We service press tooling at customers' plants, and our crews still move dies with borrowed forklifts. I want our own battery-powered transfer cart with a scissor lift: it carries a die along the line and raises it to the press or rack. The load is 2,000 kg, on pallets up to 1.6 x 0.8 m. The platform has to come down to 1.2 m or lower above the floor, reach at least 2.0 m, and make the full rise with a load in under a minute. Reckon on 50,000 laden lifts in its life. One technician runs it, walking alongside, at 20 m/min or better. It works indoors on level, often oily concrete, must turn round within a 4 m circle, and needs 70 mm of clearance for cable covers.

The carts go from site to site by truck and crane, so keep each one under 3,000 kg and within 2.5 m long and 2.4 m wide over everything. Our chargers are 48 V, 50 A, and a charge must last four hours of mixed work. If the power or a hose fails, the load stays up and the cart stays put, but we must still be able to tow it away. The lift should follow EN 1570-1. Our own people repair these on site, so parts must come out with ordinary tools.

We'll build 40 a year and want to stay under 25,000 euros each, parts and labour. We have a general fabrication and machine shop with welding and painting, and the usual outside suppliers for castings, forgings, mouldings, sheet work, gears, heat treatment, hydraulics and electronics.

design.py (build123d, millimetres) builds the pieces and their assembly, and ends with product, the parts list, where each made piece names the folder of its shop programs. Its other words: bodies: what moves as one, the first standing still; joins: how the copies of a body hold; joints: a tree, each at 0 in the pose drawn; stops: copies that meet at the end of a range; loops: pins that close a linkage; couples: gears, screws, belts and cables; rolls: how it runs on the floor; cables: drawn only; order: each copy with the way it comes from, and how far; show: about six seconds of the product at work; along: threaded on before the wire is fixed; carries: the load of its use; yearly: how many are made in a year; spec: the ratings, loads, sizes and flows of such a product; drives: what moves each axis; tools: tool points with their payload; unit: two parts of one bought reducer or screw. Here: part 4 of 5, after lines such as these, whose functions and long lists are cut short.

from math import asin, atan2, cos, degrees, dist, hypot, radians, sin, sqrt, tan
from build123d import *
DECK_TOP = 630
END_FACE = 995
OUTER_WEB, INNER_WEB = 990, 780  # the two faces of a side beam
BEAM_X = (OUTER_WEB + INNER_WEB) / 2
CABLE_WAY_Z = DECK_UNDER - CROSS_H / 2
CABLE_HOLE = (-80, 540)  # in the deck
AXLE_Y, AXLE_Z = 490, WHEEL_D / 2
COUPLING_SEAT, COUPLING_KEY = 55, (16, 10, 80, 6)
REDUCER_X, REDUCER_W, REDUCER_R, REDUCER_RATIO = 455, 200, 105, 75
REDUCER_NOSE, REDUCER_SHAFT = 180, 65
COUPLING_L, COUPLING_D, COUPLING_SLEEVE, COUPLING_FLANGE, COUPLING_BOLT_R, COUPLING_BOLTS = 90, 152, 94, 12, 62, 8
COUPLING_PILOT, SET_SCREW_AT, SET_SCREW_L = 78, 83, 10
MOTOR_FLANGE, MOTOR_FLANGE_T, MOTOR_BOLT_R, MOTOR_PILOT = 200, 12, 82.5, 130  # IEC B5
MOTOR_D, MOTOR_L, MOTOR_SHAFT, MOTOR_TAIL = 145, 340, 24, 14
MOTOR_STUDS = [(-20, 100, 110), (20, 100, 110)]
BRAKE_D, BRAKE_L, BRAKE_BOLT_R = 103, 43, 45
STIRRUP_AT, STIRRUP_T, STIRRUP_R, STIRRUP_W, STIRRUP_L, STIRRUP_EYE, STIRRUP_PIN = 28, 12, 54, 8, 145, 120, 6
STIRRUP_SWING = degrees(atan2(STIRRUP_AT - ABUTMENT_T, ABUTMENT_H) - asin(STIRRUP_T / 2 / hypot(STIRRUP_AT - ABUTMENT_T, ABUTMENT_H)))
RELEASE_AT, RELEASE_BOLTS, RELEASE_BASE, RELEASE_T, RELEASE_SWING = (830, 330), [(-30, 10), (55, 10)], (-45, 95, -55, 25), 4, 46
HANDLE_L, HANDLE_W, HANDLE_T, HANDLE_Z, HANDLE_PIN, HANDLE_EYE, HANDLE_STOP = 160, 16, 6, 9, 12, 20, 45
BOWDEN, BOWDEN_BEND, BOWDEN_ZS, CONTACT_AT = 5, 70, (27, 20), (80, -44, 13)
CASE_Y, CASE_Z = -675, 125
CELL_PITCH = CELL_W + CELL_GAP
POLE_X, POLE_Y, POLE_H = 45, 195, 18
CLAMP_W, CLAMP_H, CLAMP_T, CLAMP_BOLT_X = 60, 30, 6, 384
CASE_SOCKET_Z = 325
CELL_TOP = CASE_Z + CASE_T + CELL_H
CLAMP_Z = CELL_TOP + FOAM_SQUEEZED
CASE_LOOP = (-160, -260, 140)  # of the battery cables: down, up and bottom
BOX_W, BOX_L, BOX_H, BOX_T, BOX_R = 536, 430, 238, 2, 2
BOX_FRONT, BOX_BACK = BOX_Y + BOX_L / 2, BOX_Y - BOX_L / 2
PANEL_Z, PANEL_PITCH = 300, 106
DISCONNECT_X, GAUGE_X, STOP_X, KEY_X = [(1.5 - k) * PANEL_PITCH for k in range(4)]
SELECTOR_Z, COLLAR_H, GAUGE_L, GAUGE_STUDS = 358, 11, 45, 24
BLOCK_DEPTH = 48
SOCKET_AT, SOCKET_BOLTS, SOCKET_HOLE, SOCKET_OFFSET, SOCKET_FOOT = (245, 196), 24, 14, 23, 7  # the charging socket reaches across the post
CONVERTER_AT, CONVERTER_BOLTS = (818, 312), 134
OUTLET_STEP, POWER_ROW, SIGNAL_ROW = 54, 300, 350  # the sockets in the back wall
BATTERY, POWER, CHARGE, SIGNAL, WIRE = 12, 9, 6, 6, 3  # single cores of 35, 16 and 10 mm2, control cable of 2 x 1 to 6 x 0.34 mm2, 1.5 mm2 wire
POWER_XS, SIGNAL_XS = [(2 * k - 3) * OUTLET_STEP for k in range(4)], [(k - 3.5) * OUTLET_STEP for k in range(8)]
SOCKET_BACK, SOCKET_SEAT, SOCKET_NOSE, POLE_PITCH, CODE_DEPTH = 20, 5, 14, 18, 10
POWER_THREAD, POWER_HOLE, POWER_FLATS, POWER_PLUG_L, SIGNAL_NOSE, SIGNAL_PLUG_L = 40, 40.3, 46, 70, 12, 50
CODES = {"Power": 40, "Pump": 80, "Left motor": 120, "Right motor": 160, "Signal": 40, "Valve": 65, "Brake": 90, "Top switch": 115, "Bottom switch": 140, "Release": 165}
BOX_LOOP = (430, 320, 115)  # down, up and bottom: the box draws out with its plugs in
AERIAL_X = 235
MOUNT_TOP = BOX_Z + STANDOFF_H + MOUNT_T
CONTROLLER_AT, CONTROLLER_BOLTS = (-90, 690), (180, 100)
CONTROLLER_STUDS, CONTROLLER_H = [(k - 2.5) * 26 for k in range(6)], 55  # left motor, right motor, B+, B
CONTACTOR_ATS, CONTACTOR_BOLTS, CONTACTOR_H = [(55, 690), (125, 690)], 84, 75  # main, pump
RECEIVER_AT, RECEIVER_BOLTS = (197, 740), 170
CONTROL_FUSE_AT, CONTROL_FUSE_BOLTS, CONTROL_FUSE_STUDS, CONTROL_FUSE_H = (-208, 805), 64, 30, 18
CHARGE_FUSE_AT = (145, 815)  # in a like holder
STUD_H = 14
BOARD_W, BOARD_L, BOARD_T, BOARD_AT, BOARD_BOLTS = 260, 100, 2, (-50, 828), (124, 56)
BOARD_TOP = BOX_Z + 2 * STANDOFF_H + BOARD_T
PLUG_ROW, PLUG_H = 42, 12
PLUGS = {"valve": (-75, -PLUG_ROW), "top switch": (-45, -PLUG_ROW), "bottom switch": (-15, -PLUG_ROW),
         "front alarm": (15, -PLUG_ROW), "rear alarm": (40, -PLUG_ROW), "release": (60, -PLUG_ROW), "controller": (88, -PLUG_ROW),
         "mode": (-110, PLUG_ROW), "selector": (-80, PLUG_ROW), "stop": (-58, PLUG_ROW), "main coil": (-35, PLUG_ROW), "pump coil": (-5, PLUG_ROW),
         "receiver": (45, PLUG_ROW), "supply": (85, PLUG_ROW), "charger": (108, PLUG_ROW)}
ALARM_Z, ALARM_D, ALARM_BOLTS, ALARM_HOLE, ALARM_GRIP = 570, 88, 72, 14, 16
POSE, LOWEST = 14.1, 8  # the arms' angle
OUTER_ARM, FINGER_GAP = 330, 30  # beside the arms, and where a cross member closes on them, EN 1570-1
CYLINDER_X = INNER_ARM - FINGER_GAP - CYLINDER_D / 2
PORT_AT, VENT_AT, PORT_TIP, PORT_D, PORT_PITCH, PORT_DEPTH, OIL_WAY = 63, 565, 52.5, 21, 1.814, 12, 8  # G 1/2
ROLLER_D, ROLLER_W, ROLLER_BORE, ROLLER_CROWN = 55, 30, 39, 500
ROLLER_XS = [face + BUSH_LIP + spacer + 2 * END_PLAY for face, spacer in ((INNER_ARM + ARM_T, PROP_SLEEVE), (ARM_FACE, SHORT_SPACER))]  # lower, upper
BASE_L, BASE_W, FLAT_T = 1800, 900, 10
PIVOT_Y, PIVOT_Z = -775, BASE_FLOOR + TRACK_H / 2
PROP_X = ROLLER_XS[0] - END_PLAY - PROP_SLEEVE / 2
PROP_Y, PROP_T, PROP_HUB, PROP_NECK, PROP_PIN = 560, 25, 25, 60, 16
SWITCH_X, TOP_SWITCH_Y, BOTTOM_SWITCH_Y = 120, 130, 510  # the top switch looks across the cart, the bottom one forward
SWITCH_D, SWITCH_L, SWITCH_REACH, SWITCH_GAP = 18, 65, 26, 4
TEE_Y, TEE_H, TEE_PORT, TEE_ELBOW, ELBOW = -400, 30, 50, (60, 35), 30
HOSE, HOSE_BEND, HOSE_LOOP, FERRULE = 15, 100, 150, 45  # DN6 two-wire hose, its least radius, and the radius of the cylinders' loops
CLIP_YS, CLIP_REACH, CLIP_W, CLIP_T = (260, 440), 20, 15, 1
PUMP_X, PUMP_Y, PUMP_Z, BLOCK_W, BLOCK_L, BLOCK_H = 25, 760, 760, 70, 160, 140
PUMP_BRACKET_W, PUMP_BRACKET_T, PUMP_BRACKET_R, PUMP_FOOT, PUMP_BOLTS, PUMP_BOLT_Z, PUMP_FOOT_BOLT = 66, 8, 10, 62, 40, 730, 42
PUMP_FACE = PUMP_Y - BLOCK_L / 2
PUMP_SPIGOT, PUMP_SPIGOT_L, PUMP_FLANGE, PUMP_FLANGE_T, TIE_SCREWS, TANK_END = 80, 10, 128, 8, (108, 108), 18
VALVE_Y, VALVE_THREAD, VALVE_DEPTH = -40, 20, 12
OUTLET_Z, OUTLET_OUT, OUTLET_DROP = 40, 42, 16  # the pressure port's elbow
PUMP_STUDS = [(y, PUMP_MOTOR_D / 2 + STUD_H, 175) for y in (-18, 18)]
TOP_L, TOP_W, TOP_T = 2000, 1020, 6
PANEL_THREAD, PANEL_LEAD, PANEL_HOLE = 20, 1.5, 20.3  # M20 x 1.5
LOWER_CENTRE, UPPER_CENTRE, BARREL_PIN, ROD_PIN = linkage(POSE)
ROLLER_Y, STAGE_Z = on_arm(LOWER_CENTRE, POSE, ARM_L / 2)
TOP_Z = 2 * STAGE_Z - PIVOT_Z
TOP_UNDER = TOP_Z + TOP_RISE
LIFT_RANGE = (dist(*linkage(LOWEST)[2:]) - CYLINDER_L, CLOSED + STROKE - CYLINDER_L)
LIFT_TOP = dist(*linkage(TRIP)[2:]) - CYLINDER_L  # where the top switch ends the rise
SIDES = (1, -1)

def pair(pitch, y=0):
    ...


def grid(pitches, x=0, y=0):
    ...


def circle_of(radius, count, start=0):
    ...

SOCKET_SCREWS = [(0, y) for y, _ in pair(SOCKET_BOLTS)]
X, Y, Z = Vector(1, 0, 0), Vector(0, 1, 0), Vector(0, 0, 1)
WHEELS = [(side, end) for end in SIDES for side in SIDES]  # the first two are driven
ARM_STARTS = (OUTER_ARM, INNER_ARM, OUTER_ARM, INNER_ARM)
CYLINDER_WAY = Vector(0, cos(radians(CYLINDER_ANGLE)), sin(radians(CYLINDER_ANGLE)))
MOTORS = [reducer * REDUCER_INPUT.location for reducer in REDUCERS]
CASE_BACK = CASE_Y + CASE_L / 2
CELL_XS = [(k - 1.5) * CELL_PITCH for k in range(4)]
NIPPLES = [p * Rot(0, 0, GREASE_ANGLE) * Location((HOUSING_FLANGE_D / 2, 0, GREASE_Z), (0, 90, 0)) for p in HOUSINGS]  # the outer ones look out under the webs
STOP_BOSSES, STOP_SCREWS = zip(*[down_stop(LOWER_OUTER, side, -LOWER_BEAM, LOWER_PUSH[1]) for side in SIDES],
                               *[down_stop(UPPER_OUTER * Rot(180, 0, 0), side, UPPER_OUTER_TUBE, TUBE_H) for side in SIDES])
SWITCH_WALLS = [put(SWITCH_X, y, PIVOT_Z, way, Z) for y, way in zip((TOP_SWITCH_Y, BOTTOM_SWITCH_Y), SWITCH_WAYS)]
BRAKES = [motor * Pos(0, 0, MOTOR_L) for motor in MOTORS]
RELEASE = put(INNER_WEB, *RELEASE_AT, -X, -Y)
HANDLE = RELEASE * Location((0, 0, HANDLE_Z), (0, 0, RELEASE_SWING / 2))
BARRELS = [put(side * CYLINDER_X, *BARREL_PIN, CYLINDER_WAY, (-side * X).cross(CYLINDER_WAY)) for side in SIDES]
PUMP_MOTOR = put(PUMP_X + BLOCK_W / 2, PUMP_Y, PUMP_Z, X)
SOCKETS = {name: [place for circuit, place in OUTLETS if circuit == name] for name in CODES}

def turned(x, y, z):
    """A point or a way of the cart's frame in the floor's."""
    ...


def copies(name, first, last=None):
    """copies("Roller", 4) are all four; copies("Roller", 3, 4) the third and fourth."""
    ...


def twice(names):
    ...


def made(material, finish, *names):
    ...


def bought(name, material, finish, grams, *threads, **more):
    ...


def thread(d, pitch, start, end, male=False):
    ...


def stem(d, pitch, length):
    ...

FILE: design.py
def bore(d, pitch, length, x=0, y=0):
    return thread(d, pitch, (x, y, 0), (x, y, length))


def joined(how, these, those):
    """Each of these to its own one of those, or to each of them if they are not as many."""
    these, those = [[v] if isinstance(v, str) else v for v in (these, those)]
    return [[a, b, how] for a, b in (zip(these, those) if len(these) == len(those) else [(a, b) for a in these for b in those])]


def step(pieces, way=None, travel=0, path=None):
    pieces = [pieces] if isinstance(pieces, str) else pieces
    if path:
        return {"put": pieces, "path": [turned(*move) for move in path]}
    return {"put": pieces, "from": turned(*way), "travel": travel} if way else {"put": pieces}


def each_side(pieces, travel, way=1):
    """Right and left copies alternate; they come from their own side, or from the middle."""
    return [step(pieces[k::2], side * way * X, travel) for k, side in enumerate(SIDES)]


def singly(pieces, way, travel):
    return [step(piece, way, travel) for piece in pieces]


def group(name, *steps):
    return {"group": name, "steps": list(steps)}


def hinge(name, on, moves, y, z, x=0, axis=X, **more):
    return {"name": name, "type": "hinge", "on": on, "moves": moves, "at": turned(x, y, z), "axis": turned(*axis), **more}


def cable(d, colour, *corners, bend=0):
    """A cable along straight runs between corners, which are rounded to that radius, or to over three diameters."""
    points = [Vector(corner) for corner in corners]
    ways = [(b - a).normalized() for a, b in zip(points, points[1:])]
    through = [(points[0], ways[0])]
    for point, before, after in zip(points[1:], ways, ways[1:]):
        reach = max((bend or 3.2 * d) * tan(radians(before.get_angle(after)) / 2), d)
        through += [(point - before * reach, before), (point + after * reach, after)]
    return {"d": d, "finish": f"{colour} rubber", "through": [["chassis", turned(*point), turned(*way)] for point, way in [*through, (points[-1], ways[-1])]]}


def cylinder_hose(side, barrel):
    """A 1000 mm hose in a rolling loop, from the tee back along the deck and over to the burst valve; fully lowered it bends to R 115."""
    start, end = Vector(side * TEE_ELBOW[0], TEE_Y + TEE_ELBOW[1], DECK_TOP + TEE_H / 2), (barrel * Pos(0, PORT_TIP + ELBOW, PORT_AT + ELBOW)).position
    middle = end.Y + (HOSE_LOOP + (start.Z + HOSE_LOOP - end.Z) * CYLINDER_WAY.Y) / CYLINDER_WAY.Z
    through = [("chassis", start, Y), ("chassis", (start.X, middle, start.Z), Y), ("chassis", ((start.X + end.X) / 2, middle + HOSE_LOOP, start.Z + HOSE_LOOP), Z),
               ("chassis", (end.X, middle, start.Z + 2 * HOSE_LOOP), -Y), ("barrels", end + CYLINDER_WAY * FERRULE, -CYLINDER_WAY), ("barrels", end, -CYLINDER_WAY)]
    return {"d": HOSE, "finish": "black rubber", "through": [[body, turned(*point), turned(*way)] for body, point, way in through]}


def bowden(k, side, *corners):
    """From the release handle through its sheath to a brake's stirrup."""
    z, brake = BOWDEN_ZS[k], BRAKES[k]
    start, end = (RELEASE * Pos(RELEASE_BASE[1], -HANDLE_EYE, z)).position, (brake * Pos(0, STIRRUP_EYE, 0)).position
    sheath = cable(BOWDEN, "black", start, start - 130 * Y, *corners, end + 110 * Y, end, bend=BOWDEN_BEND)
    nipples = [[body, turned(*place.position), turned(*-Y)] for body, place in (("release handle", HANDLE * Pos(0, -HANDLE_EYE, z - HANDLE_Z)), (f"{side} stirrup", brake * Pos(0, STIRRUP_EYE, STIRRUP_AT)))]
    return {**sheath, "through": [nipples[0], *sheath["through"], nipples[1]]}


def plug(name, height):
    """From a plug of the relay board straight up."""
    x, y = BOARD_AT[0] + PLUGS[name][0], BOARD_AT[1] + PLUGS[name][1]
    return (x, y, BOARD_TOP + PLUG_H), (x, y, height)


def stud(x, y, z, height):
    """From a stud straight up."""
    return (x, y, z), (x, y, height)


def to_socket(x, row):
    """Inside the control box, to a socket's terminal."""
    return (x, BOX_BACK + 70, row), (x, BOX_BACK + SOCKET_BACK, row)


def from_charger(dx, dz, turn):
    """From the charging socket through the panel."""
    return [(SOCKET_AT[0] + dx, y, SOCKET_AT[1] + dz) for y in (BOX_FRONT, turn)]


def from_plug(x, row, turn):
    """From a plug on the control box, forward to where the cable turns."""
    return (x, BOX_BACK - SOCKET_SEAT - (POWER_PLUG_L if row == POWER_ROW else SIGNAL_PLUG_L), row), (x, turn, row)


def box_loop(x, row, up=BOX_LOOP[1]):
    """From a plug down a service loop, to where the cable rises again."""
    return *from_plug(x, row, BOX_LOOP[0]), (x, BOX_LOOP[0], BOX_LOOP[2]), (x, up, BOX_LOOP[2])


def box_bow(x, row, height):
    """From a plug round a service loop that lies on its side."""
    return *from_plug(x, row, BOX_LOOP[1] + 20), (x, BOX_LOOP[1] + 20, height)


def deck_way(dx, dy, height):
    """Up through the deck's grommet."""
    return [(CABLE_HOLE[0] + dx, CABLE_HOLE[1] + dy, z) for z in (CABLE_WAY_Z - 20, height)]


def beam_way(dx, dz, to):
    """Forward through the cross beams' grommets."""
    return (dx, BOX_LOOP[1] - 30, CABLE_WAY_Z + dz), (dx, to, CABLE_WAY_Z + dz)


def case_way(side):
    """Down a loop, which lets the battery case slide right out, to a pole of the plug on the case."""
    x, z, (down, up, bottom) = side * POLE_PITCH / 2, CASE_Z + CASE_SOCKET_Z, CASE_LOOP
    return (x, down, bottom), (x, up, bottom), (x, up, z), (x, CASE_BACK + SOCKET_SEAT + POWER_PLUG_L, z)


def in_case(side):
    """From a terminal of the socket into the battery case."""
    return [(side * POLE_PITCH / 2, CASE_BACK - depth, CASE_Z + CASE_SOCKET_Z) for depth in (SOCKET_BACK, 60)]


def two_pole(name, use):
    """A socket and its plug."""
    kind = f"two poles 160 A 60 V, polarised, touch-proof, keys at {CODES[name]} degrees for the {use}"
    return {f"{name} socket": bought(f"panel socket, {kind}, M40 x 1.5 foot", "PA6-GF30 V0", "black plastic", 130, stem(POWER_THREAD, PANEL_LEAD, 9),
                                     thread(POWER_THREAD, PANEL_LEAD, (0, 0, SOCKET_SEAT + SOCKET_NOSE), (0, 0, SOCKET_SEAT), True)),
            f"{name} plug": bought(f"cable plug, {kind}, with cord grip", "PA6-GF30 V0", "black plastic", 160, bore(POWER_THREAD, PANEL_LEAD, SOCKET_NOSE + 2))}


def m12(name, coding):
    """A socket and its plug; each coding's insert is drawn as two keys."""
    return {f"{name} socket": bought(f"circular connector M12 {coding}, panel, M20 x 1.5 foot, 60 V, 4 A", "brass C360", "nickel", 35, stem(PANEL_THREAD, PANEL_LEAD, 9),
                                     thread(SIGNAL_NOSE, 1, (0, 0, SOCKET_SEAT + SOCKET_NOSE), (0, 0, SOCKET_SEAT), True)),
            f"{name} plug": bought(f"circular cable plug M12 {coding}, straight, with cord grip, 60 V, 4 A", "PA6", "black plastic", 20, bore(SIGNAL_NOSE, 1, SOCKET_NOSE + 2))}


def on_box(part):
    """The sockets or plugs in the control box's back wall."""
    return [copy for name in CODES for copy in copies(f"{name} {part}", len(SOCKETS[name])) if copy != f"Power {part}-1"]


YELLOW, BLUE, BLACK, PALE = "#f5b70a paint", "#4aa3e0 paint", "black paint", "#c4bfb4 paint"
S235, S355 = "mild steel S235", "structural steel S355"
BEARING = "spherical roller bearing 22212, 60 x 110 x 28"
GEARBOX = "helical-bevel reducer, three stages, 75:1, 1550 N m, 2300 N m in starting"
TRACTION = "DC traction motor 48 V 2.2 kW 1500 rpm, flange B5"
BRAKE = "spring-applied motor brake 8 N m, coil 24 V 25 W, for a 14 mm shaft, with a hand-release stirrup for a Bowden cable"
HAND_RELEASE = "brake release lever for two Bowden cables, with a latch at each end and a break contact 4 A"
RAM = "hydraulic cylinder 70/40 x 460, eye ends 50 wide, bored 39 H7, 180 bar"
ALARM = "caged sound-and-light alarm 24 V 5 W"
DISCONNECT = "battery disconnect switch 48 V 250 A, mushroom head"
STOP = "emergency stop button 22 mm, 40 mm head, twist release, one break contact 10 A"
KEY_SWITCH = "key switch 22 mm, three positions (local, off, remote), four make contacts 10 A"
SELECTOR = "selector switch 22 mm, three positions, spring return, two make contacts 10 A"
TRANSMITTER = "radio handset 433 MHz with its own cells, magnet back, six two-step buttons and a latching stop button"

OUTER_WEBS, INNER_WEBS, DECKS, END_PLATES = copies("Outer web", 2), copies("Inner web", 2), ["Front deck-1", "Rear deck-1"], ["Front plate-1", "Rear plate-1"]
BASE_RAILS, SIDE_RIMS, ARMS = copies("Base rail", 2), copies("Side rim", 2), copies("Main arm", 2) + copies("Arm", 6)
BUSH_COUNTS = [4 if x == OUTER_ARM else 6 for x in ARM_STARTS for _ in SIDES]
EYE_BUSHES = copies("Arm bush", sum(BUSH_COUNTS) + 1, sum(BUSH_COUNTS) + 8)
HANDS = [(1, "right", 1), (2, "left", -1)]
JOISTS = copies("Joist", 2) + copies("Middle joist", 2)
FENCES = copies("Long fence", 2) + copies("Short fence", 2)
WHEEL_SHAFTS = copies("Drive shaft", 2) + copies("Idle shaft", 2)
FRAME_WAY = Vector(0, -cos(radians(POSE)), sin(radians(POSE)))


def wheel_set(k):
    """What turns with one wheel."""
    names = ("Wheel core", "Wheel tread", "Wheel key", "Seal sleeve", "End washer", "Wheel circlip", "Bolt M16", "Bearing inner")
    return [WHEEL_SHAFTS[k - 1], f"Bearing inner-{k + 4}", *[f"{name}-{k}" for name in names]]


def coupling_set(name, k):
    return copies(name, COUPLING_BOLTS * (k - 1) + 1, COUPLING_BOLTS * k)


def driven_set(k):
    """A rear wheel, its coupling and its reducer's output."""
    return [*wheel_set(k), f"Coupling key-{k}", f"Reducer output-{k}", *[f"{name}-{n}" for name in ("Coupling half", "Set screw") for n in (k, k + 2)],
            *coupling_set("Bolt M10", k), *coupling_set("Nut M10", k)]


def frame(k):
    """A frame's two arms with their bushes."""
    return ARMS[2 * k - 2:2 * k] + copies("Arm bush", sum(BUSH_COUNTS[:2 * k - 2]) + 1, sum(BUSH_COUNTS[:2 * k]))


def retained(first, last):
    return copies("Pin washer", first, last) + copies("Pin circlip", first, last)


def fork_set(k):
    """The two pins of one of the four pairs of forks."""
    return copies("Pivot pin", 2 * k - 1, 2 * k) + copies("Pin keeper", 2 * k - 1, 2 * k) + retained(11 + 2 * k, 12 + 2 * k)


def stop_set(k):
    return [name for piece in ("Stop boss", "Stop screw", "Lock nut") for name in copies(piece, 2 * k - 1, 2 * k)]


def roller_set(k):
    return [f"Roller shaft-{k}", *copies("Roller", 2 * k - 1, 2 * k), *copies("Roller bush", 2 * k - 1, 2 * k), *retained(7 + 2 * k, 8 + 2 * k)]


def housing_steps(k, way):
    """A housing takes its bearing and seal from the mouth."""
    nipple = f"Angled nipple-{k}" if k < 5 else f"Grease nipple-{k - 4}"
    return group(f"housing {k}", step(f"Bearing housing-{k}"), step([f"Bearing outer-{k}", f"Bearing inner-{k}"], way, 45),
                 step(f"Hub seal-{k}", way, 15), step(nipple, NIPPLES[k - 1].z_axis.direction, 10), *([step(f"Housing shim-{k - 4}", way, 30)] if k > 4 else []))


def wheel_steps(k):
    out = X * WHEELS[k - 1][0]
    keys = [f"Wheel key-{k}"] + [f"Coupling key-{k}"] * (k < 3)
    return [housing_steps(k, -out), step(f"@housing {k}", path=[-20 * out, -250 * Z]), step(copies("Screw M10", 4 * k - 3, 4 * k), -out, 260),
            step(f"Seal sleeve-{k}", -out, 20),
            group(f"wheel {k}", step(f"Wheel core-{k}"), step(f"Wheel tread-{k}", out, 110)), step(f"@wheel {k}", -Z, 350),  # the tread is cast on
            group(f"shaft {k}", step(WHEEL_SHAFTS[k - 1]), step(keys[0], Z, 15)), step(f"@shaft {k}", -out, 210),
            housing_steps(k + 4, out), step(f"@housing {k + 4}", -out, 160), step(copies("Long screw M10", 4 * k - 3, 4 * k), -out, 150),
            step(f"Wheel circlip-{k}", -out, 130), step(f"End washer-{k}", out, 45), step(f"Bolt M16-{k}", out, 70), step(f"Hub cap-{k}", out, 15),
            *([step(f"Shaft seal-{k}", -out, 110), step(keys[1], Z, 15), step(f"Coupling half-{k}", -out, 95), step(f"Set screw-{k}", -Z, 15)]
              if k < 3 else [step(f"Hub cap-{k + 2}", -out, 15)])]


def drive_steps(k):
    """A geared motor is hung loosely, shimmed and shifted until its coupling half meets the wheel's, and tightened."""
    out, fours = X * SIDES[k - 1], (4 * k - 3, 4 * k)
    return [group(f"geared motor {k}", step([f"Reducer {part}-{k}" for part in ("case", "output", "input")]), step([f"Motor stator-{k}", f"Motor rotor-{k}"], -Y, 60),
                  step(copies("Screw M10", 4 * k + 13, 4 * k + 16), -Y, 35), step([f"Brake {part}-{k}" for part in ("body", "disc", "stirrup")], -Y, 30), step(copies("Brake screw", 3 * k - 2, 3 * k), -Y, 55),
                  step(f"Coupling half-{k + 2}", out, 95), step(f"Set screw-{k + 2}", -Z, 15), step(copies("Reducer shim", 2 * k - 1, 2 * k), Z, 10)),
            step(f"@geared motor {k}", -Z, 300), step(copies("Screw M12", *fours), -Z, 65), *[step(copies(name, *fours), path=[30 * Z, -230 * out, -300 * Z]) for name in ("Large washer M12", "Nut M12")],
            *singly(coupling_set("Bolt M10", k), out, 43), *singly(coupling_set("Nut M10", k), -out, 20)]


def frame_steps(k, members, *fittings):
    """Weld a frame, then press a bush into each side of its eyes."""
    arms, bushes = frame(k)[:2], frame(k)[2:]
    return group(f"frame {k}", step(members[0]), step(arms[0], X, 20), *[step(member, -X, 20) for member in members[1:]], step(arms[1], -X, 20), *fittings, *each_side(bushes, 30))


def bored_forks(name, carrier, lugs, way, k):
    """Two forks are welded to their carrier and drilled in line from its open ends. The frame's jig then holds the carrier by a pin in each fork."""
    return group(name, step(carrier), step(copies(lugs, 4), way, 80), *each_side(copies("Pin keeper", 2 * k - 1, 2 * k), 10, -1))


def stop_steps(k):
    way = STOP_BOSSES[2 * k - 1].z_axis.direction
    return [step(copies("Lock nut", 2 * k - 1, 2 * k), way, 20), step(copies("Stop screw", 2 * k - 1, 2 * k), way, 50)]


def clip_steps(first, last, way=1):
    return each_side(copies("Pin washer", first, last), 11, way) + each_side(copies("Pin circlip", first, last), 6, way)


def roller_steps(k, inside, *outside):
    """A spacer goes on before each roller, and on the lower shaft another after it."""
    rollers = [group(f"roller {n}", step(f"Roller-{n}"), step(f"Roller bush-{n}", side * X, 35)) for n, side in zip((2 * k - 1, 2 * k), SIDES)]
    return [step(f"Roller shaft-{k}", X, 890), *each_side(copies(inside, 2), 140), *rollers, *each_side([f"@roller {2 * k - 1}", f"@roller {2 * k}"], 110),
            *[one for spacer in outside for one in each_side(copies(spacer, 2), 80)], *clip_steps(7 + 2 * k, 8 + 2 * k)]


def fork_steps(k, *further, shims=()):
    """Two pins go in from the middle, and take their shims and circlips; the further ways are those of the right side."""
    def way(side, *moves):
        return [Vector(side * move.X, move.Y, move.Z) for move in moves]
    return [one for n, side in zip((2 * k - 1, 2 * k), SIDES) for one in (
        step(f"Pivot pin-{n}", path=way(side, -110 * X, *further)), step(f"Pin washer-{n + 12}", path=way(side, 11 * X, *shims)), step(f"Pin circlip-{n + 12}", side * X, 6))]


POLE_TOP, POLE_ROW = CELL_TOP + POLE_H, CASE_Y + POLE_Y
FUSE_TOP = CLAMP_Z + CLAMP_T + 22 + STUD_H
CONTROL_IN, CONTROL_OUT, CHARGE_IN, CHARGE_OUT = [(x, y + dy, MOUNT_TOP + CONTROL_FUSE_H + STUD_H) for x, y in (CONTROL_FUSE_AT, CHARGE_FUSE_AT) for dy, _ in pair(CONTROL_FUSE_STUDS)]
*MOTOR_OUTS, PLUS, MINUS = [(CONTROLLER_AT[0] + x, CONTROLLER_AT[1] - 10, MOUNT_TOP + CONTROLLER_H + STUD_H) for x in CONTROLLER_STUDS]
MAIN_IN, MAIN_OUT, PUMP_OUT, PUMP_IN = [(x, y + dy, MOUNT_TOP + CONTACTOR_H + STUD_H) for x, y in CONTACTOR_ATS for dy in (16, -16)]
SWITCH_IN, SWITCH_OUT = [(DISCONNECT_X + x, BOX_FRONT - BOX_T - 70 - STUD_H, PANEL_Z) for x, _ in pair(36)]
BLOCK_BACK, CONVERTER_FACE = BOX_FRONT - BOX_T - BLOCK_DEPTH, BOX_W / 2 - BOX_T - 38
MOTOR_ENDS = [tuple((motor * Pos(*place)).position) for motor in reversed(MOTORS) for place in MOTOR_STUDS]
PUMP_ENDS = [tuple((PUMP_MOTOR * Pos(*place)).position) for place in PUMP_STUDS]
BRAKE_ENDS = [tuple((brake * Pos(side * BRAKE_D / 4, 0, BRAKE_L)).position) for brake, side in zip(reversed(BRAKES), SIDES)]
TOP_END, BOTTOM_END = [tuple((wall * Pos(0, 0, SWITCH_REACH - SWITCH_L)).position) for wall in SWITCH_WALLS]
CONTACT_END = tuple((RELEASE * Pos(*CONTACT_AT)).position)
BOARD_LINES = ("valve", "top switch", "bottom switch", "front alarm", "rear alarm", "release")
LEFT_BRAKE, VALVE_LINE, TOP_LINE, BOTTOM_LINE, FRONT_LINE, REAR_LINE, RELEASE_LINE, RIGHT_BRAKE = SIGNAL_XS
*MOTOR_XS, PUMP_MINUS, PUMP_PLUS, BATTERY_MINUS, BATTERY_PLUS = [x - side * POLE_PITCH / 2 for x in POWER_XS for side in SIDES]
HOSE_Z = DECK_TOP + CLIP_T + HOSE / 2

# Supply rails; both poles are insulated from the frame. Lugs, their boots and the board's plugs aren't drawn
# 48 V, 150 Ah: four batteries in series, 160 A fuse, disconnect, in 35 mm2; 16 mm2 cores bear each traction motor's 55 A (100 A for a minute) and the pump's 45 A.
#   main contactor -> traction controller -> both traction motors, and from its own two outputs both brakes: it opens them once it has torque, and closes them
#   after it has ramped down or tripped; main contactor -> pump contactor -> pump motor; charging socket -> 50 A fuse -> the disconnect's load side.
# 24 V, 6 A: 10 A control fuse -> key switch -> converter -> relay board, fused at 2.5 A. The gauge reads the converter's 48 V side.
#   The stop loop runs through the panel's button, the brake release lever's contact and K7, which the charger's plug opens by bridging the two pilot contacts.
#   Key at remote: the receiver is powered, and its stop relay, which drops with the handset's stop button or when the link is lost, ends the loop; the selector is dead.
#   Key at local: the key ends the loop and feeds the selector; the receiver has no power, so the cart can't travel.
#   An open loop cuts this rail's load side: both contactors drop, the brakes close unless the lever holds them, the valve stays shut.
#   relay board: K1, K2 -> controller's forward and reverse inputs; K3 -> pump contactor, through the top switch, which breaks; K4 -> lowering valve;
#   K5 -> both alarms, with any move; K6 -> controller's full-speed input, through the bottom switch, which makes: a raised cart creeps at a quarter of its speed.
#   The radio receiver or the lift selector is the board's input; the receiver's two 0 to 5 V outputs set the controller's speed and steering.
# Every cable that leaves the control box or the battery case has a polarised plug and a service loop. Each circuit has its own coding: only the two
#   alarms, the two brakes and the two ends of the battery lead can change places, which does no harm.
# Oil: pump -> check valve -> hose -> tee -> burst valves -> cylinders, 3.4 l for the stroke; the lowering valve lets it back, and the rod sides breathe.
cables = [
    *[cable(BATTERY, "black", *stud(x + POLE_X, POLE_ROW, POLE_TOP, POLE_TOP + 42), *stud(x + CELL_PITCH - POLE_X, POLE_ROW, POLE_TOP, POLE_TOP + 42)[::-1]) for x in CELL_XS[:3]],
    cable(BATTERY, "red", *stud(CELL_XS[3] + POLE_X, POLE_ROW, POLE_TOP, 460), *stud(CELL_PITCH + 31, CASE_Y, FUSE_TOP, 460)[::-1]),
    cable(BATTERY, "red", *in_case(1), *stud(CELL_PITCH - 31, CASE_Y, FUSE_TOP, 460)[::-1]),
    cable(BATTERY, "black", *in_case(-1), *stud(CELL_XS[0] - POLE_X, POLE_ROW, POLE_TOP, 450)[::-1]),
    cable(BATTERY, "red", *box_loop(BATTERY_PLUS, POWER_ROW), *beam_way(POLE_PITCH / 2, -6, CASE_LOOP[0]), *case_way(1)),
    cable(BATTERY, "black", *box_loop(BATTERY_MINUS, POWER_ROW), *beam_way(-POLE_PITCH / 2, -6, CASE_LOOP[0]), *case_way(-1)),
    cable(BATTERY, "red", SWITCH_IN, (SWITCH_IN[0], 700, PANEL_Z), *to_socket(BATTERY_PLUS, POWER_ROW)),
    cable(BATTERY, "black", (MINUS[0], MINUS[1] - 4, MINUS[2] - 6), (MINUS[0], 620, MINUS[2] - 6), *to_socket(BATTERY_MINUS, POWER_ROW)),
    cable(BATTERY, "red", SWITCH_OUT, (SWITCH_OUT[0], 840, PANEL_Z), *stud(*MAIN_IN, 320)[::-1]),
    cable(BATTERY, "red", *stud(*MAIN_OUT, 325), *stud(*PLUS, 325)[::-1]),
    cable(POWER, "red", (MAIN_OUT[0] + 4, MAIN_OUT[1], MAIN_OUT[2] - 6), (PUMP_IN[0] - 4, PUMP_IN[1], PUMP_IN[2] - 6)),
    cable(POWER, "red", *stud(*PUMP_OUT, 310), *to_socket(PUMP_PLUS, POWER_ROW)),
    cable(POWER, "black", *stud(*MINUS, POWER_ROW), *to_socket(PUMP_MINUS, POWER_ROW)),
    cable(POWER, "red", *box_bow(PUMP_PLUS, POWER_ROW, 480), *deck_way(10, -4, 700), (190, 590, 700), (PUMP_ENDS[0][0], 670, 700), (PUMP_ENDS[0][0], 670, 862), *stud(*PUMP_ENDS[0], 862)[::-1]),
    cable(POWER, "black", *box_bow(PUMP_MINUS, POWER_ROW, 400), *deck_way(8, 8, 685), (200, 605, 685), (255, 680, 685), (255, 680, 874), *stud(*PUMP_ENDS[1], 874)[::-1]),
    *[one for colour, out, x, end, up, z in zip(("black", "red") * 2, MOTOR_OUTS, MOTOR_XS, MOTOR_ENDS, (290, 270, 270, 290), (375, 355, 335, 355)) for one in (
        cable(POWER, colour, *stud(*out, POWER_ROW), *to_socket(x, POWER_ROW)),
        cable(POWER, colour, *box_loop(x, POWER_ROW, up), (0.7 * end[0], up - 20, z), *stud(*end, z)[::-1]))],
    cable(CHARGE, "red", *from_charger(3, -2, 935), (200, 900, 255), *stud(*CHARGE_IN, 255)[::-1]),
    cable(CHARGE, "red", *stud(*CHARGE_OUT, 268), (SWITCH_OUT[0], SWITCH_OUT[1] + 6, 268), (SWITCH_OUT[0], SWITCH_OUT[1] + 6, PANEL_Z - 4)),
    cable(CHARGE, "black", *from_charger(-3, -2, 945), (100, 900, 260), (MINUS[0], 760, 260), (MINUS[0], 720, MINUS[2] - 5), (MINUS[0], MINUS[1] + 4, MINUS[2] - 5)),
    cable(WIRE + 1, "grey", *from_charger(0, 4, 960), (150, 930, 245), *plug("charger", 245)[::-1]),
    cable(WIRE, "red", (SWITCH_OUT[0] - 4, SWITCH_OUT[1] + 6, PANEL_Z), (110, SWITCH_OUT[1] + 6, 270), (CONTROL_IN[0], SWITCH_OUT[1] + 6, 270), *stud(*CONTROL_IN, 270)[::-1]),
    cable(WIRE, "red", *stud(*CONTROL_OUT, PANEL_Z + 12), (KEY_X - 8, 900, PANEL_Z + 12), (KEY_X - 8, BLOCK_BACK, PANEL_Z + 12)),
    cable(WIRE, "red", (KEY_X + 8, BLOCK_BACK, PANEL_Z + 12), (KEY_X + 8, 880, PANEL_Z + 12), (180, 800, 340), (CONVERTER_FACE, 800, 340)),
    cable(WIRE, "black", (CONVERTER_FACE, 780, 340), (MINUS[0] - 20, 760, 340), (MINUS[0] - 20, MINUS[1], 290), (MINUS[0] - 20, MINUS[1], MINUS[2] - 5), (MINUS[0] - 4, MINUS[1], MINUS[2] - 5)),
    *[cable(WIRE, colour, (GAUGE_X + x, BOX_FRONT - GAUGE_L - 10, PANEL_Z), (GAUGE_X + x, 890, PANEL_Z), (170, 825 - x / 2, 325), (CONVERTER_FACE, 825 - x / 2, 325))
      for colour, (x, _) in zip(("red", "black"), pair(GAUGE_STUDS))],
    cable(SIGNAL, "grey", *plug("supply", 285), (CONVERTER_FACE, BOARD_AT[1] + PLUG_ROW, 285)),
    cable(SIGNAL, "grey", *plug("receiver", 232), (40, 852, 230), (RECEIVER_AT[0], 852, 228), (RECEIVER_AT[0], RECEIVER_AT[1] + 75, 228)),
    cable(SIGNAL, "grey", *stud(RECEIVER_AT[0], 775, MOUNT_TOP + 50, 290), (CONTROLLER_AT[0] + 40, 775, 290), *stud(CONTROLLER_AT[0] + 40, CONTROLLER_AT[1] + 35, MOUNT_TOP + CONTROLLER_H, 290)[::-1]),
    cable(WIRE, "black", (RECEIVER_AT[0], RECEIVER_AT[1] - 75, 222), (RECEIVER_AT[0], 610, 222), (AERIAL_X, 610, SIGNAL_ROW), (AERIAL_X, BOX_BACK + 9, SIGNAL_ROW)),
    cable(SIGNAL, "grey", *plug("mode", PANEL_Z - 10), (KEY_X, BLOCK_BACK, PANEL_Z - 10)),
    cable(SIGNAL, "grey", *plug("selector", SELECTOR_Z), (STOP_X, 890, SELECTOR_Z), (STOP_X, BLOCK_BACK, SELECTOR_Z)),
    cable(SIGNAL, "grey", *plug("stop", PANEL_Z), (STOP_X, 890, PANEL_Z), (STOP_X, BLOCK_BACK, PANEL_Z)),
    *[cable(SIGNAL, "grey", *plug(name, z), (x, 790, z), (x, y + 31, z)) for name, z, (x, y) in zip(("main coil", "pump coil"), (235, 245), CONTACTOR_ATS)],
    cable(SIGNAL, "grey", *plug("controller", 275), *stud(CONTROLLER_AT[0], CONTROLLER_AT[1] + 35, MOUNT_TOP + CONTROLLER_H, 275)[::-1]),
    *[one for x, out, end, z in zip((LEFT_BRAKE, RIGHT_BRAKE), (-60, -20), BRAKE_ENDS, (SIGNAL_ROW, SIGNAL_ROW + 20)) for one in (
        cable(SIGNAL, "grey", *stud(CONTROLLER_AT[0] + out, CONTROLLER_AT[1] + 35, MOUNT_TOP + CONTROLLER_H, z), *to_socket(x, SIGNAL_ROW)),
        cable(SIGNAL, "grey", *box_loop(x, SIGNAL_ROW, 220), (0.75 * end[0], 100, AXLE_Z), (0.75 * end[0], end[1] - 40, AXLE_Z), (end[0], end[1] - 40, AXLE_Z), end))],
    *[cable(SIGNAL, "black", *plug(name, SIGNAL_ROW), *to_socket(x, SIGNAL_ROW)) for name, x in zip(BOARD_LINES, SIGNAL_XS[1:])],
    cable(SIGNAL, "black", *box_bow(VALVE_LINE, SIGNAL_ROW, 470), *deck_way(-6, 11, 680), (PUMP_X - 45, 660, 720), (PUMP_X - 45, 660, 855), (PUMP_X, 670, 855), (PUMP_X, PUMP_Y - 58, 855)),
    cable(SIGNAL, "black", *box_bow(TOP_LINE, SIGNAL_ROW, 470), *deck_way(-3, -11, 665), (30, 510, 660), (60, 495, 635), (50, 160, 635), (50, TOP_SWITCH_Y, PIVOT_Z), TOP_END),
    cable(SIGNAL, "black", *box_bow(BOTTOM_LINE, SIGNAL_ROW, 470), *deck_way(-12, 0, 715), (-60, 590, 715), (SWITCH_X - 60, 590, PIVOT_Z - 10), (SWITCH_X, 590, PIVOT_Z), BOTTOM_END),
    cable(SIGNAL, "black", *box_loop(FRONT_LINE, SIGNAL_ROW, 360), (0, 360, CABLE_WAY_Z + 9), (0, -700, CABLE_WAY_Z + 9), (0, -900, ALARM_Z), (0, ALARM_GRIP - END_FACE, ALARM_Z)),
    cable(SIGNAL, "black", *box_bow(REAR_LINE, SIGNAL_ROW, ALARM_Z), (0, 500, ALARM_Z), (0, END_FACE - ALARM_GRIP, ALARM_Z)),
    cable(SIGNAL, "black", *box_bow(RELEASE_LINE, SIGNAL_ROW, 480), (600, 400, 480), (CONTACT_END[0], 680, CONTACT_END[2]), CONTACT_END),
    bowden(0, "right", (640, 450, 330), (640, 230, 330)),
    bowden(1, "left", (700, 480, 350), (690, 300, 400), (560, 130, 470), (-300, 130, 470)),
    cable(HOSE, "black", *stud(PUMP_X, PUMP_FACE - OUTLET_OUT, PUMP_Z + OUTLET_Z - OUTLET_DROP, HOSE_Z), (PUMP_X, 120, HOSE_Z), (0, 30, HOSE_Z + FLAT_T), (0, -140, HOSE_Z + FLAT_T),
          (0, -220, DECK_TOP + TEE_H / 2), (0, TEE_Y + TEE_PORT, DECK_TOP + TEE_H / 2), bend=HOSE_BEND),
    *[cylinder_hose(side, barrel) for side, barrel in zip(SIDES, BARRELS)],
]

product = {
    "name": "Battery transfer cart with double scissor lift, 2 t",
    "yearly": 40,
    "pieces": {
        **made(S235, YELLOW, "Front deck", "Rear deck", "Outer web", "Inner web", "Front plate", "Rear plate", "Beam nose", "Beam floor", "Diaphragm", "Cross beam", "Deck rib",
               "Lifting lug", "Tow lug", "Round cover", "Battery hanger", "Battery ledge", "Battery guide", "Battery stop", "Box hanger", "Box rail", "Box stop", "Drive bed"),
        **made("cast steel", "#a9a6b8 paint", "Wheel core"),
        **made("rubber", "#cdd3a0 rubber", "Wheel tread"),  # cast polyurethane of 92 Shore A
        **made("steel C45", "blackened steel", "Drive shaft", "Idle shaft", "Seal sleeve"),
        **made(S235, "zinc steel", "End washer", "Housing shim", "Reducer shim", "Prop sleeve", "Long spacer", "Short spacer", "Battery clamp", "Switch bracket", "Mounting plate",
               "Box runner", "Runner pad"),
        **made("ductile iron", YELLOW, "Bearing housing"),
        **made("wear steel 450 HB", "bright steel", "Wear strip", "Top track"),
        **made(S235, BLUE, "Front rail", "Rear rail", "Pivot tie", "Middle tie", "Pump bed", "Track pad", "Pin keeper", "Stop boss", "Prop bracket", "Pump bracket", "Top plate", "Corner post",
               "Roller guard", "Shaft guard", "Rim stub", "Switch flag", "Side curb"),
        **made(S355, BLUE, "Hub cap", "Base rail", "Main arm", "Arm", "Outer tube", "Inner tube", "Lower beam", "Upper beam", "Barrel lug", "Rod lug", "Pivot lug",
               "Fork bar", "Fork cheek", "Fork tube", "Prop", "Prop lug", "Platform lug", "Side rim", "Front rim", "Rear rim", "Joist", "Middle joist"),
        **made("alloy steel 42CrMo4", BLUE, "Centre pin", "Stage shaft", "Roller shaft"),  # from quenched and tempered bar, as the pins below
        **made("alloy steel 42CrMo4", "blackened steel", "Pivot pin", "Roller"),
        **made(S235, BLACK, "Battery case", "Case side", "Skid", "Clamp cleat", "Long fence", "Short fence", "Bolt pad", "Lid lug"),
        **made("steel DC01", BLACK, "Case lid"),
        **made("steel DC01", PALE, "Control box", "Box lid", "Service door"),
        **made("FR4", "green", "Relay board"),
        **{name: {"bought": size} for name, size in {  # class 8.8; screws in tapped holes go in with a medium thread locker
            "Screw M12": "ISO4762 M12x60", "Screw M10": "ISO4762 M10x30", "Screw M8": "ISO4762 M8x20", "Screw M5": "ISO4762 M5x12", "Brake screw": "ISO4762 M5x50",
            "Long screw M10": "ISO4762 M10x35", "Short screw M10": "ISO4762 M10x20", "Tie screw": "ISO4762 M8x90", "Tee screw": "ISO4762 M8x40",
            "Button screw M8": "ISO7380 M8x16", "Button screw M6": "ISO7380 M6x12", "Button screw M5": "ISO7380 M5x10", "Board screw": "ISO7380 M3x8", "Runner screw": "ISO7380 M6x30",
            "Bolt M16": "ISO4017 M16x50", "Base bolt": "ISO4017 M16x45", "Bolt M10": "ISO4017 M10x40", "Stop screw": "ISO4017 M20x45",
            "Nut M16": "ISO7040 M16", "Nut M12": "ISO7040 M12", "Nut M10": "ISO7040 M10", "Lock nut": "ISO4035 M20", "Washer M12": "ISO7089 M12",
            "Nut M8": "ISO4032 M8", "Set screw": "ISO4026 M8x10", "Clinch nut": "CLINCH M6", "Plate standoff": "STANDOFF M6x12", "Board standoff": "STANDOFF M3x12"}.items()},
        "Large washer M12": bought("hardened clamping washer DIN 6340 M12, 35 x 5", "steel C45", "blackened steel", 33),
        "Large washer M10": bought("hardened clamping washer DIN 6340 M10, 28 x 4", "steel C45", "blackened steel", 17),
        "Prop screw": bought("shoulder screw 16 x 50, M12, ISO 7379, 12.9", "alloy steel 42CrMo4", "blackened steel", 131, stem(12, 1.75, 18)),
        "Pin circlip": bought("shaft circlip DIN 471 35 x 1.5, groove 33 x 1.6", "spring steel", "blackened spring steel", 4, flexible=True),
        "Wheel circlip": bought("shaft circlip DIN 471 60 x 2, groove 57 x 2.15", "spring steel", "blackened spring steel", 13, flexible=True),
        "Pin washer": bought("shim pack DIN 988 35 x 45 x 5: a support washer and shim rings, 2.5 to 8 to suit", "spring steel", "zinc steel", 24),
        "Wheel key": bought("parallel key DIN6885 A 18 x 11 x 90, steel C45", "steel C45", "bright steel", 133),
        "Coupling key": bought("parallel key DIN6885 A 16 x 10 x 80, steel C45", "steel C45", "bright steel", 96),
        "Bearing inner": bought(BEARING, "bearing steel 100Cr6", "bright steel", 750),
        "Bearing outer": bought(BEARING, "bearing steel 100Cr6", "bright steel", 400),
        "Hub seal": bought("rotary shaft seal 75 x 110 x 12, type A, nbr", "rubber", "black rubber", 90),
        "Shaft seal": bought("rotary shaft seal 60 x 80 x 8, type A, nbr", "rubber", "black rubber", 39),
        "Arm bush": bought("flanged composite bush 35 x 39 x 26, flange 47", "mild steel strip with sintered bronze and PTFE lining", "tin-plated steel", 53),
        "Roller bush": bought("wrapped composite bush 35 x 39 x 30", "mild steel strip with sintered bronze and PTFE lining", "tin-plated steel", 52),
        "Grease nipple": bought("cone-head grease nipple M6 x 1, straight", "zinc steel", "zinc steel", 3, stem(6, 1, 5.5)),
        "Angled nipple": bought("cone-head grease nipple M6 x 1, angled 90 degrees", "zinc steel", "zinc steel", 8.3, stem(6, 1, 5.5)),
        "Coupling half": bought("crowned gear coupling, flexible half, bore 55, 2350 N m", "steel C45", "blackened steel", 4000,
                                thread(8, 1.25, (-COUPLING_PILOT / 2, 0, SET_SCREW_AT), (-COUPLING_SEAT / 2, 0, SET_SCREW_AT))),
        "Reducer case": bought(GEARBOX, "cast iron", "#27408b paint", 41000, *[thread(10, 1.5, (x, -REDUCER_NOSE, z), (x, 20 - REDUCER_NOSE, z)) for x, z in circle_of(MOTOR_BOLT_R, 4, 45)]),
        "Reducer output": bought(GEARBOX, "case-hardening steel 16MnCr5", "bright steel", 14000),
        "Reducer input": bought(GEARBOX, "case-hardening steel 16MnCr5", "bright steel", 1300),
        "Motor stator": bought(TRACTION, "steel", "#27408b paint", 20000, *[thread(5, 0.8, (x, y, MOTOR_L), (x, y, MOTOR_L - 12)) for x, y in circle_of(BRAKE_BOLT_R, 3, 90)]),
        "Motor rotor": bought(TRACTION, "steel", "copper", 12000),
        "Brake body": bought(BRAKE, S235, "zinc steel", 1430),
        "Brake stirrup": bought(BRAKE, S235, "zinc steel", 200),
        "Release base": bought(HAND_RELEASE, S235, "zinc steel", 450),
        "Release handle": bought(HAND_RELEASE, S235, "red paint", 180),
        "Brake disc": bought(BRAKE, "steel hub, aluminium disc with linings", "black", 144),
        "Cylinder barrel": bought(RAM, "steel", BLACK, 11200, *[thread(PORT_D, PORT_PITCH, (0, PORT_TIP, z), (0, PORT_TIP - PORT_DEPTH, z)) for z in (PORT_AT, VENT_AT)]),
        "Cylinder rod": bought(RAM, "steel, hard chromed", "chrome", 7400),
        "Burst valve": bought("hose-burst valve G 1/2 in an elbow fitting for a G 1/4 hose, 350 bar", "steel", "brass", 190, stem(PORT_D, PORT_PITCH, 10)),
        "Breather": bought("sintered breather G 1/2", "brass C360", "brass", 35, stem(PORT_D, PORT_PITCH, 10)),
        "Hose tee": bought("hydraulic tee block with two elbows, 3 x G 1/4, 350 bar", "steel", "zinc steel", 800),
        "Hose clip": bought("hose clip DIN 3016 for a 15 mm hose, band 15 wide, one M6 screw", "steel DC01", "zinc steel", 14),
        "Valve block": bought("hydraulic centre block with gear pump 2.1 ml/rev, relief valve set to 175 bar and check valve", "aluminium 6061-T6", "aluminium", 4200,
                              thread(VALVE_THREAD, 1.5, (0, VALVE_Y, BLOCK_H / 2), (0, VALVE_Y, BLOCK_H / 2 - VALVE_DEPTH - 2)),
                              *[thread(10, 1.5, (x, -BLOCK_L / 2, z), (x, 26 - BLOCK_L / 2, z)) for x, z in pair(PUMP_BOLTS, PUMP_BOLT_Z - PUMP_Z)]),
        "Pump motor": bought("DC pump motor 48 V 1.5 kW 2500 rpm", "steel", "zinc steel", 8000),
        "Oil tank": bought("steel oil tank 6 l with breather cap for a power unit, filled with ISO VG 46", "steel", BLACK, 9500, *[bore(8, 1.25, TANK_END - 2, x, y) for x, y in grid(TIE_SCREWS)]),
        "Lowering valve": bought("cartridge lowering valve M20 x 1.5, normally closed, with throttle and hand screw, coil 24 V 18 W", "steel", "black plastic", 350, stem(VALVE_THREAD, 1.5, VALVE_DEPTH)),
        "Battery": bought("sealed lead-acid battery 12 V 150 Ah, 485 x 172 x 240", "ABS", "light grey plastic", 44000),
        "Fuse": bought("fuse 160 A 80 V in its holder", "PA6-GF30 V0", "black plastic", 120),
        "Control fuse": bought("fuse 10 A 80 V in its holder", "PA6-GF30 V0", "black plastic", 40),
        "Charge fuse": bought("fuse 50 A 80 V in its holder", "PA6-GF30 V0", "black plastic", 45),
        "Clamp foam": bought("self-adhesive EPDM foam strip 50 x 10", "foam", "black rubber", 50),
        "Battery packing": bought("self-adhesive EPDM foam strip 20 x 8", "foam", "black rubber", 7),
        "Skid plug": bought("tube end plug or cap, plug for tube 50 x 30 x 1-2.5", "polyethylene", "black plastic", 9.5),
        "Traction controller": bought("dual DC traction controller 48 V, two reversing channels limited to 100 A, 0 to 5 V speed and steering inputs, creep input, two 24 V brake outputs",
                                      "aluminium 6061-T6", "black plastic", 1700),
        "Contactor": bought("DC contactor 48 V 200 A, coil 24 V 8 W", "PA6-GF30 V0", "dark grey plastic", 450),
        "Radio receiver": bought("radio remote receiver 24 V 3 W, monitored stop relay 6 A, four relay outputs and two 0 to 5 V outputs", "PA6", "orange plastic", 450),
        "Handset": bought(TRANSMITTER, "PA6", "orange plastic", 340),
        "Handset stop": bought(TRANSMITTER, "PA6", "red plastic", 12),
        "Converter": bought("DC-DC converter 48 V to 24 V 150 W", "aluminium 6061-T6", "aluminium", 600, *[bore(5, 0.8, 12, x) for x, _ in pair(CONVERTER_BOLTS)]),
        "Charging socket": bought("battery charging connector 48 V 50 A, keyed, touch-proof, with two pilot contacts", "PC", "#1478e6 plastic", 60, *[bore(5, 0.8, 14, x, y) for x, y in SOCKET_SCREWS]),
        "Disconnect collar": bought(DISCONNECT, "PA6", "black plastic", 30, stem(22, 1.5, 14)),
        "Disconnect head": bought(DISCONNECT, "PA6", "red plastic", 40),
        "Disconnect block": bought(DISCONNECT, "PA6-GF30 V0", "black plastic", 380, bore(22, 1.5, 14)),
        "Stop collar": bought(STOP, "PA6", "light grey plastic", 14, stem(22, 1.5, 14)),
        "Stop head": bought(STOP, "PA6", "red plastic", 14),
        "Stop block": bought(STOP, "PA6", "grey plastic", 32, bore(22, 1.5, 14)),
        "Key switch": bought(KEY_SWITCH, "zinc", "dark grey plastic", 45, stem(22, 1.5, 14)),
        "Key block": bought(KEY_SWITCH, "PA6", "grey plastic", 60, bore(22, 1.5, 14)),
        "Lift selector": bought(SELECTOR, "PA6", "black plastic", 22, stem(22, 1.5, 14)),
        "Selector block": bought(SELECTOR, "PA6", "grey plastic", 32, bore(22, 1.5, 14)),
        "Battery gauge": bought("battery charge gauge 48 V, 52 mm", "ABS", "black plastic", 90, stem(52, 1.5, 20)),
        "Gauge nut": bought("ring nut M52 x 1.5, nylon", "PA6", "black plastic", 12, bore(52, 1.5, 10)),
        **two_pole("Power", "battery"), **two_pole("Pump", "pump"), **two_pole("Left motor", "left drive"), **two_pole("Right motor", "right drive"),
        **m12("Signal", "A, 4 pins"), **m12("Valve", "T, 4 pins"), **m12("Brake", "L, 4 pins"), **m12("Top switch", "B, 5 pins"), **m12("Bottom switch", "D, 4 pins"), **m12("Release", "S, 4 pins"),
        "Power nut": bought("hex lock nut M40x1.5, 46 across flats, 5 high", "brass C360", "nickel", 24, bore(POWER_THREAD, PANEL_LEAD, 5)),
        "Socket nut": bought("hex lock nut M20x1.5, 24 across flats, 3 high", "brass C360", "nickel", 5.3, bore(PANEL_THREAD, PANEL_LEAD, 3)),
        "Aerial": bought("stub aerial 433 MHz, M20 x 1.5 foot", "PA6", "black plastic", 35, stem(PANEL_THREAD, PANEL_LEAD, 9)),
        "Beam grommet": bought("rubber grommet for a 50 mm hole, 50 x 40, 6 mm panel", "rubber", "black rubber", 15),
        "Deck grommet": bought("rubber grommet for a 50 mm hole, 50 x 40, 12 mm panel", "rubber", "black rubber", 20),
        "Vent plug": bought("louvred vent plug for a 44 mm hole", "PA6", "white plastic", 9),
        "Limit switch": bought("inductive limit switch M18 x 1, 24 V, two-wire, make or break by its wiring, 8 mm range", "brass C360", "nickel", 60, stem(SWITCH_D, 1, SWITCH_L)),
        "Switch nut": bought("panel nut M18 x 1", "brass C360", "nickel", 8, bore(SWITCH_D, 1, 4)),
        "Alarm base": bought(ALARM, "ABS", "dark grey plastic", 120),
        "Alarm lens": bought(ALARM, "PC", "#d0101c plastic", 90),
        "Alarm cage": bought(ALARM, "steel", "zinc steel", 45),
    },
    "bodies": {  # rollers and through shafts are free to turn, and each cylinder swings on its own; here they go with a frame, and as a pair
        "chassis": DECKS,
        "right wheel": driven_set(1),
        "left wheel": driven_set(2),
        "right idler": wheel_set(3),
        "left idler": wheel_set(4),
        **{f"{name} rotor": [f"Motor rotor-{k}", f"Reducer input-{k}", f"Brake disc-{k}"] for k, name, _ in HANDS},
        "lower outer frame": [*frame(1), "Fork bar-1", *copies("Fork cheek", 2), "Fork tube-1", *copies("Roller bush", 5, 6), "Lower beam-1", *copies("Barrel lug", 4), *copies("Centre pin", 2), *retained(1, 2),
                              "Stage shaft-1", *retained(5, 6), *fork_set(3), *stop_set(1)],
        "lower inner frame": [*frame(2), "Inner tube-1", "Switch flag-1", *roller_set(1), *copies("Prop sleeve", 2), *copies("Long spacer", 2)],
        "upper outer frame": [*frame(3), "Outer tube-1", *copies("Centre pin", 3, 4), *retained(3, 4), "Stage shaft-2", *retained(7, 8), *roller_set(2), *copies("Short spacer", 2), *stop_set(2)],
        "upper inner frame": [*frame(4), "Inner tube-2", "Upper beam-1", *copies("Rod lug", 4), *fork_set(4)],
        "barrels": copies("Cylinder barrel", 2) + copies("Burst valve", 2) + copies("Breather", 2) + EYE_BUSHES[:4],
        "rods": copies("Cylinder rod", 2) + EYE_BUSHES[4:],
        "platform": ["Top plate-1", *SIDE_RIMS, "Front rim-1", "Rear rim-1", "Rim stub-1", *JOISTS, *copies("Top track", 2), *copies("Roller guard", 2), *copies("Platform lug", 4),
                     *copies("Corner post", 4), *copies("Side curb", 2), *copies("Screw M8", 4), *copies("Nut M8", 4), *fork_set(2)],
        "right prop": ["Prop-1"],
        "left prop": ["Prop-2"],
        "release handle": ["Release handle-1"],
        **{f"{name} stirrup": [f"Brake stirrup-{k}"] for k, name, _ in HANDS},
    },
    "joins": [  # MAG welds: fillets, and full butts at the ends of the cylinder beams, the fork bar and its cheeks; the arms are warmed to 100 C first
        *joined("weld", "Front deck-1", ["Rear deck-1", *OUTER_WEBS, *INNER_WEBS, "Front plate-1", *copies("Cross beam", 3), *copies("Deck rib", 6), *copies("Battery hanger", 4)]),
        *joined("weld", "Rear deck-1", [*OUTER_WEBS, *INNER_WEBS, "Rear plate-1", "Cross beam-4", *copies("Deck rib", 7, 10), *copies("Box hanger", 4), *copies("Drive bed", 2)]),
        *[join for plate in END_PLATES for join in joined("weld", plate, OUTER_WEBS + INNER_WEBS)],
        *[join for webs in (OUTER_WEBS, INNER_WEBS) for name in ("Beam nose", "Diaphragm") for join in joined("weld", copies(name, 4), webs * 2)],
        *joined("weld", copies("Beam floor", 2) * 2, OUTER_WEBS + INNER_WEBS),
        *joined("weld", copies("Cross beam", 4), INNER_WEBS),
        *joined("weld", copies("Lifting lug", 4) + copies("Round cover", 4), OUTER_WEBS * 4),
        *joined("weld", copies("Tow lug", 4), "Rear plate-1"),
        *joined("weld", copies("Battery hanger", 4) + copies("Battery guide", 2) + copies("Battery stop", 2), copies("Battery ledge", 2) * 4),
        *joined("weld", copies("Box hanger", 4) + copies("Box stop", 2), copies("Box rail", 2) * 3),
        *joined("overmould", copies("Wheel tread", 4), copies("Wheel core", 4)),
        *joined("press", WHEEL_SHAFTS * 2, copies("Bearing inner", 8)),  # bought rings, seals and bushes are drawn at the size of their seats
        *joined("press", copies("Hub seal", 8) + copies("Shaft seal", 2), copies("Bearing housing", 8) + copies("Bearing housing", 5, 6)),
        *joined("press", copies("Hub cap", 6), copies("Round cover", 4) + copies("Bearing housing", 7, 8)),
        *joined("weld", ["Front rail-1", "Pivot tie-1", "Middle tie-1", "Pump bed-1"], BASE_RAILS),
        *joined("weld", copies("Track pad", 2) + copies("Shaft guard", 2), BASE_RAILS * 2),
        *joined("weld", copies("Wear strip", 2), copies("Track pad", 2)),
        *joined("weld", copies("Prop lug", 4), twice(copies("Prop bracket", 2))),
        *joined("weld", copies("Pivot lug", 4), "Pivot tie-1"),
        *[join for k, members in enumerate([["Fork bar-1", "Lower beam-1"], ["Inner tube-1"], ["Outer tube-1"], ["Inner tube-2", "Upper beam-1"]])
          for member in members for join in joined("weld", member, ARMS[2 * k:2 * k + 2])],
        *joined("weld", copies("Barrel lug", 4) + copies("Stop boss", 2), "Lower beam-1"),
        *joined("weld", copies("Rod lug", 4), "Upper beam-1"),
        *joined("weld", copies("Fork cheek", 2), "Fork bar-1"),
        *joined("weld", copies("Fork cheek", 2), "Fork tube-1"),
        *joined("weld", "Switch flag-1", "Inner tube-1"),
        *joined("weld", copies("Stop boss", 3, 4), "Outer tube-1"),
        *joined("weld", copies("Pin keeper", 8), [*copies("Pivot lug", 4)[::3], *copies("Platform lug", 4)[::3], *copies("Barrel lug", 4)[::3], *copies("Rod lug", 4)[::3]]),
        *joined("press", copies("Arm bush", sum(BUSH_COUNTS)), [name for name, count in zip(ARMS, BUSH_COUNTS) for _ in range(count)]),
        *joined("press", EYE_BUSHES, twice(copies("Cylinder barrel", 2) + copies("Cylinder rod", 2))),
        *joined("press", copies("Centre pin", 4), ARMS[:2] + ARMS[4:6]),
        *joined("snap", copies("Wheel circlip", 4), WHEEL_SHAFTS),
        *joined("snap", copies("Pin circlip", 20), copies("Centre pin", 4) + twice(copies("Stage shaft", 2) + copies("Roller shaft", 2)) + copies("Pivot pin", 8)),
        *joined("press", copies("Roller bush", 6), copies("Roller", 4) + twice(["Fork tube-1"])),
        *joined("weld", "Top plate-1", [*SIDE_RIMS, "Front rim-1", "Rear rim-1", *JOISTS, *copies("Top track", 2), *copies("Platform lug", 4), *copies("Corner post", 4), *copies("Side curb", 2)]),
        *joined("weld", ["Front rim-1", "Rear rim-1", *JOISTS], SIDE_RIMS),
        *joined("weld", copies("Top track", 2) + copies("Roller guard", 2), SIDE_RIMS * 2),
        *joined("weld", "Rim stub-1", "Side rim-2"),
        *joined("weld", copies("Platform lug", 4), "Joist-1"),
        *joined("weld", "Battery case-1", [*copies("Case side", 2), *copies("Skid", 3), *FENCES, *copies("Bolt pad", 4)]),
        *joined("weld", copies("Clamp cleat", 2) + copies("Lid lug", 4), copies("Case side", 2) * 3),
        *joined("snap", copies("Vent plug", 6), "Battery case-1"),
        *joined("press", copies("Skid plug", 6), copies("Skid", 3) * 2),  # their ribs, which grip, are drawn as squeezed
        *joined("glue", "Clamp foam-1", "Battery clamp-1"),
        *joined("glue", copies("Battery packing", 9), twice(FENCES[:2]) + FENCES[2:] + ["Battery case-1"] * 3),
        *joined("magnet", "Handset-1", "Inner web-1"),
        *joined("weld", copies("Lid lug", 5, 8), "Control box-1"),
        *joined("press", copies("Clinch nut", 12) + copies("Plate standoff", 4), "Control box-1"),
        *joined("press", copies("Board standoff", 6), "Mounting plate-1"),
    ],
    "joints": [
        *[joint for _, name, side in HANDS for joint in (
            hinge(f"{name} travel", "chassis", f"{name} wheel", AXLE_Y, AXLE_Z, side * BEAM_X),
            hinge(f"{name} idle wheel", "chassis", f"{name} idler", -AXLE_Y, AXLE_Z, side * BEAM_X),
            hinge(f"{name} motor", "chassis", f"{name} rotor", AXLE_Y - REDUCER_NOSE, AXLE_Z, side * REDUCER_X, Y))],
        hinge("base pivot", "chassis", "lower outer frame", PIVOT_Y, PIVOT_Z),
        hinge("lower centre", "lower outer frame", "lower inner frame", *LOWER_CENTRE),
        hinge("front stage", "lower inner frame", "upper outer frame", PIVOT_Y, STAGE_Z),
        hinge("rear stage", "lower outer frame", "upper inner frame", ROLLER_Y, STAGE_Z),
        hinge("platform pivot", "upper inner frame", "platform", PIVOT_Y, TOP_Z),
        hinge("barrel eyes", "lower outer frame", "barrels", *BARREL_PIN, CYLINDER_X),
        {"name": "lift", "type": "slide", "on": "barrels", "moves": "rods", "at": turned(CYLINDER_X, *ROD_PIN), "axis": turned(*CYLINDER_WAY), "range": list(LIFT_RANGE)},
        # the props hold the platform for service: with its load by their ends, empty by any step
        *[hinge(f"{name} prop", "chassis", f"{name} prop", PROP_Y, PIVOT_Z, side * PROP_X, range=[0, 180], after={"lift": LIFT_TOP}) for _, name, side in HANDS],
        hinge("brake release", "chassis", "release handle", *RELEASE_AT, INNER_WEB - HANDLE_Z - HANDLE_T / 2, range=[0, RELEASE_SWING], holds_by=["Release base-1", "Release handle-1"]),
        *[hinge(f"{name} release", "chassis", f"{name} stirrup", AXLE_Y - REDUCER_NOSE - MOTOR_L - STIRRUP_AT, AXLE_Z, side * REDUCER_X, -X, range=[0, STIRRUP_SWING]) for _, name, side in HANDS],
    ],
    "loops": [
        {"between": ["rods", "upper inner frame"], "at": turned(CYLINDER_X, *ROD_PIN), "axis": turned(*X)},
        {"between": ["upper outer frame", "upper inner frame"], "at": turned(0, *UPPER_CENTRE), "axis": turned(*X)},
        {"between": ["chassis", "lower inner frame"], "type": "slot", "at": turned(ROLLER_XS[0] + ROLLER_W / 2, ROLLER_Y, PIVOT_Z), "axis": turned(*X), "along": turned(*Y)},
        {"between": ["platform", "upper outer frame"], "type": "slot", "at": turned(ROLLER_XS[1] + ROLLER_W / 2, ROLLER_Y, TOP_Z), "axis": turned(*X), "along": turned(*Y)},
    ],
    "stops": [
        {"joint": "lift", "at": LIFT_RANGE[0], "between": [ARMS[2], "Stop screw-1"]},
        {"joint": "lift", "at": LIFT_RANGE[0], "between": [ARMS[6], "Stop screw-3"]},
        {"joint": "lift", "at": LIFT_RANGE[1], "between": ["Cylinder rod-1", "Cylinder barrel-1"]},
        *[{"joint": f"{name} prop", "at": angle, "between": [f"Prop-{k}", rest]} for k, name, _ in HANDS for angle, rest in ((0, "Rear rail-1"), (180, f"Track pad-{k}"))],
        *[{"joint": "brake release", "at": angle, "between": ["Release handle-1", "Release base-1"]} for angle in (0, RELEASE_SWING)],
    ],

    "couples": [
        *[{"follows": f"{name} motor", "drive": f"{name} travel", "ratio": REDUCER_RATIO, "between": [f"Reducer input-{k}", f"Reducer output-{k}"], "unit": True} for k, name, _ in HANDS],
        *[{"follows": f"{name} release", "drive": "brake release", "ratio": STIRRUP_SWING / RELEASE_SWING, "cable": True} for k, name, _ in HANDS],
    ],
    "drives": [
        *[{"joint": f"{name} travel", "by": [f"Motor stator-{k}", f"Motor rotor-{k}"], "rated": 985, "peak": 1790, "speed": 120, "brake": True} for k, name, _ in HANDS],
        # Both cylinders on one hose, at the motor's rated 155 bar and the relief's 175; the rated load takes 114 kN off the stops. The brake is the check valve
        {"joint": "lift", "by": ["Cylinder barrel-1", "Cylinder rod-1"], "rated": 119000, "peak": 134000, "speed": 10.8, "brake": True},
    ],
    "tools": [{"on": "Top plate-1", "at": [0, 0, TOP_UNDER + TOP_T], "payload_kg": 2000}],
    "rolls": {"along": turned(*Y), "wheels": [[f"{name} {joint}", f"Wheel tread-{k + first}"] for joint, first in (("travel", 0), ("idle wheel", 2)) for k, name, _ in HANDS]},
    "carries": [{"on": ["Top plate-1"], "newtons": 19600}],
    "cables": cables,
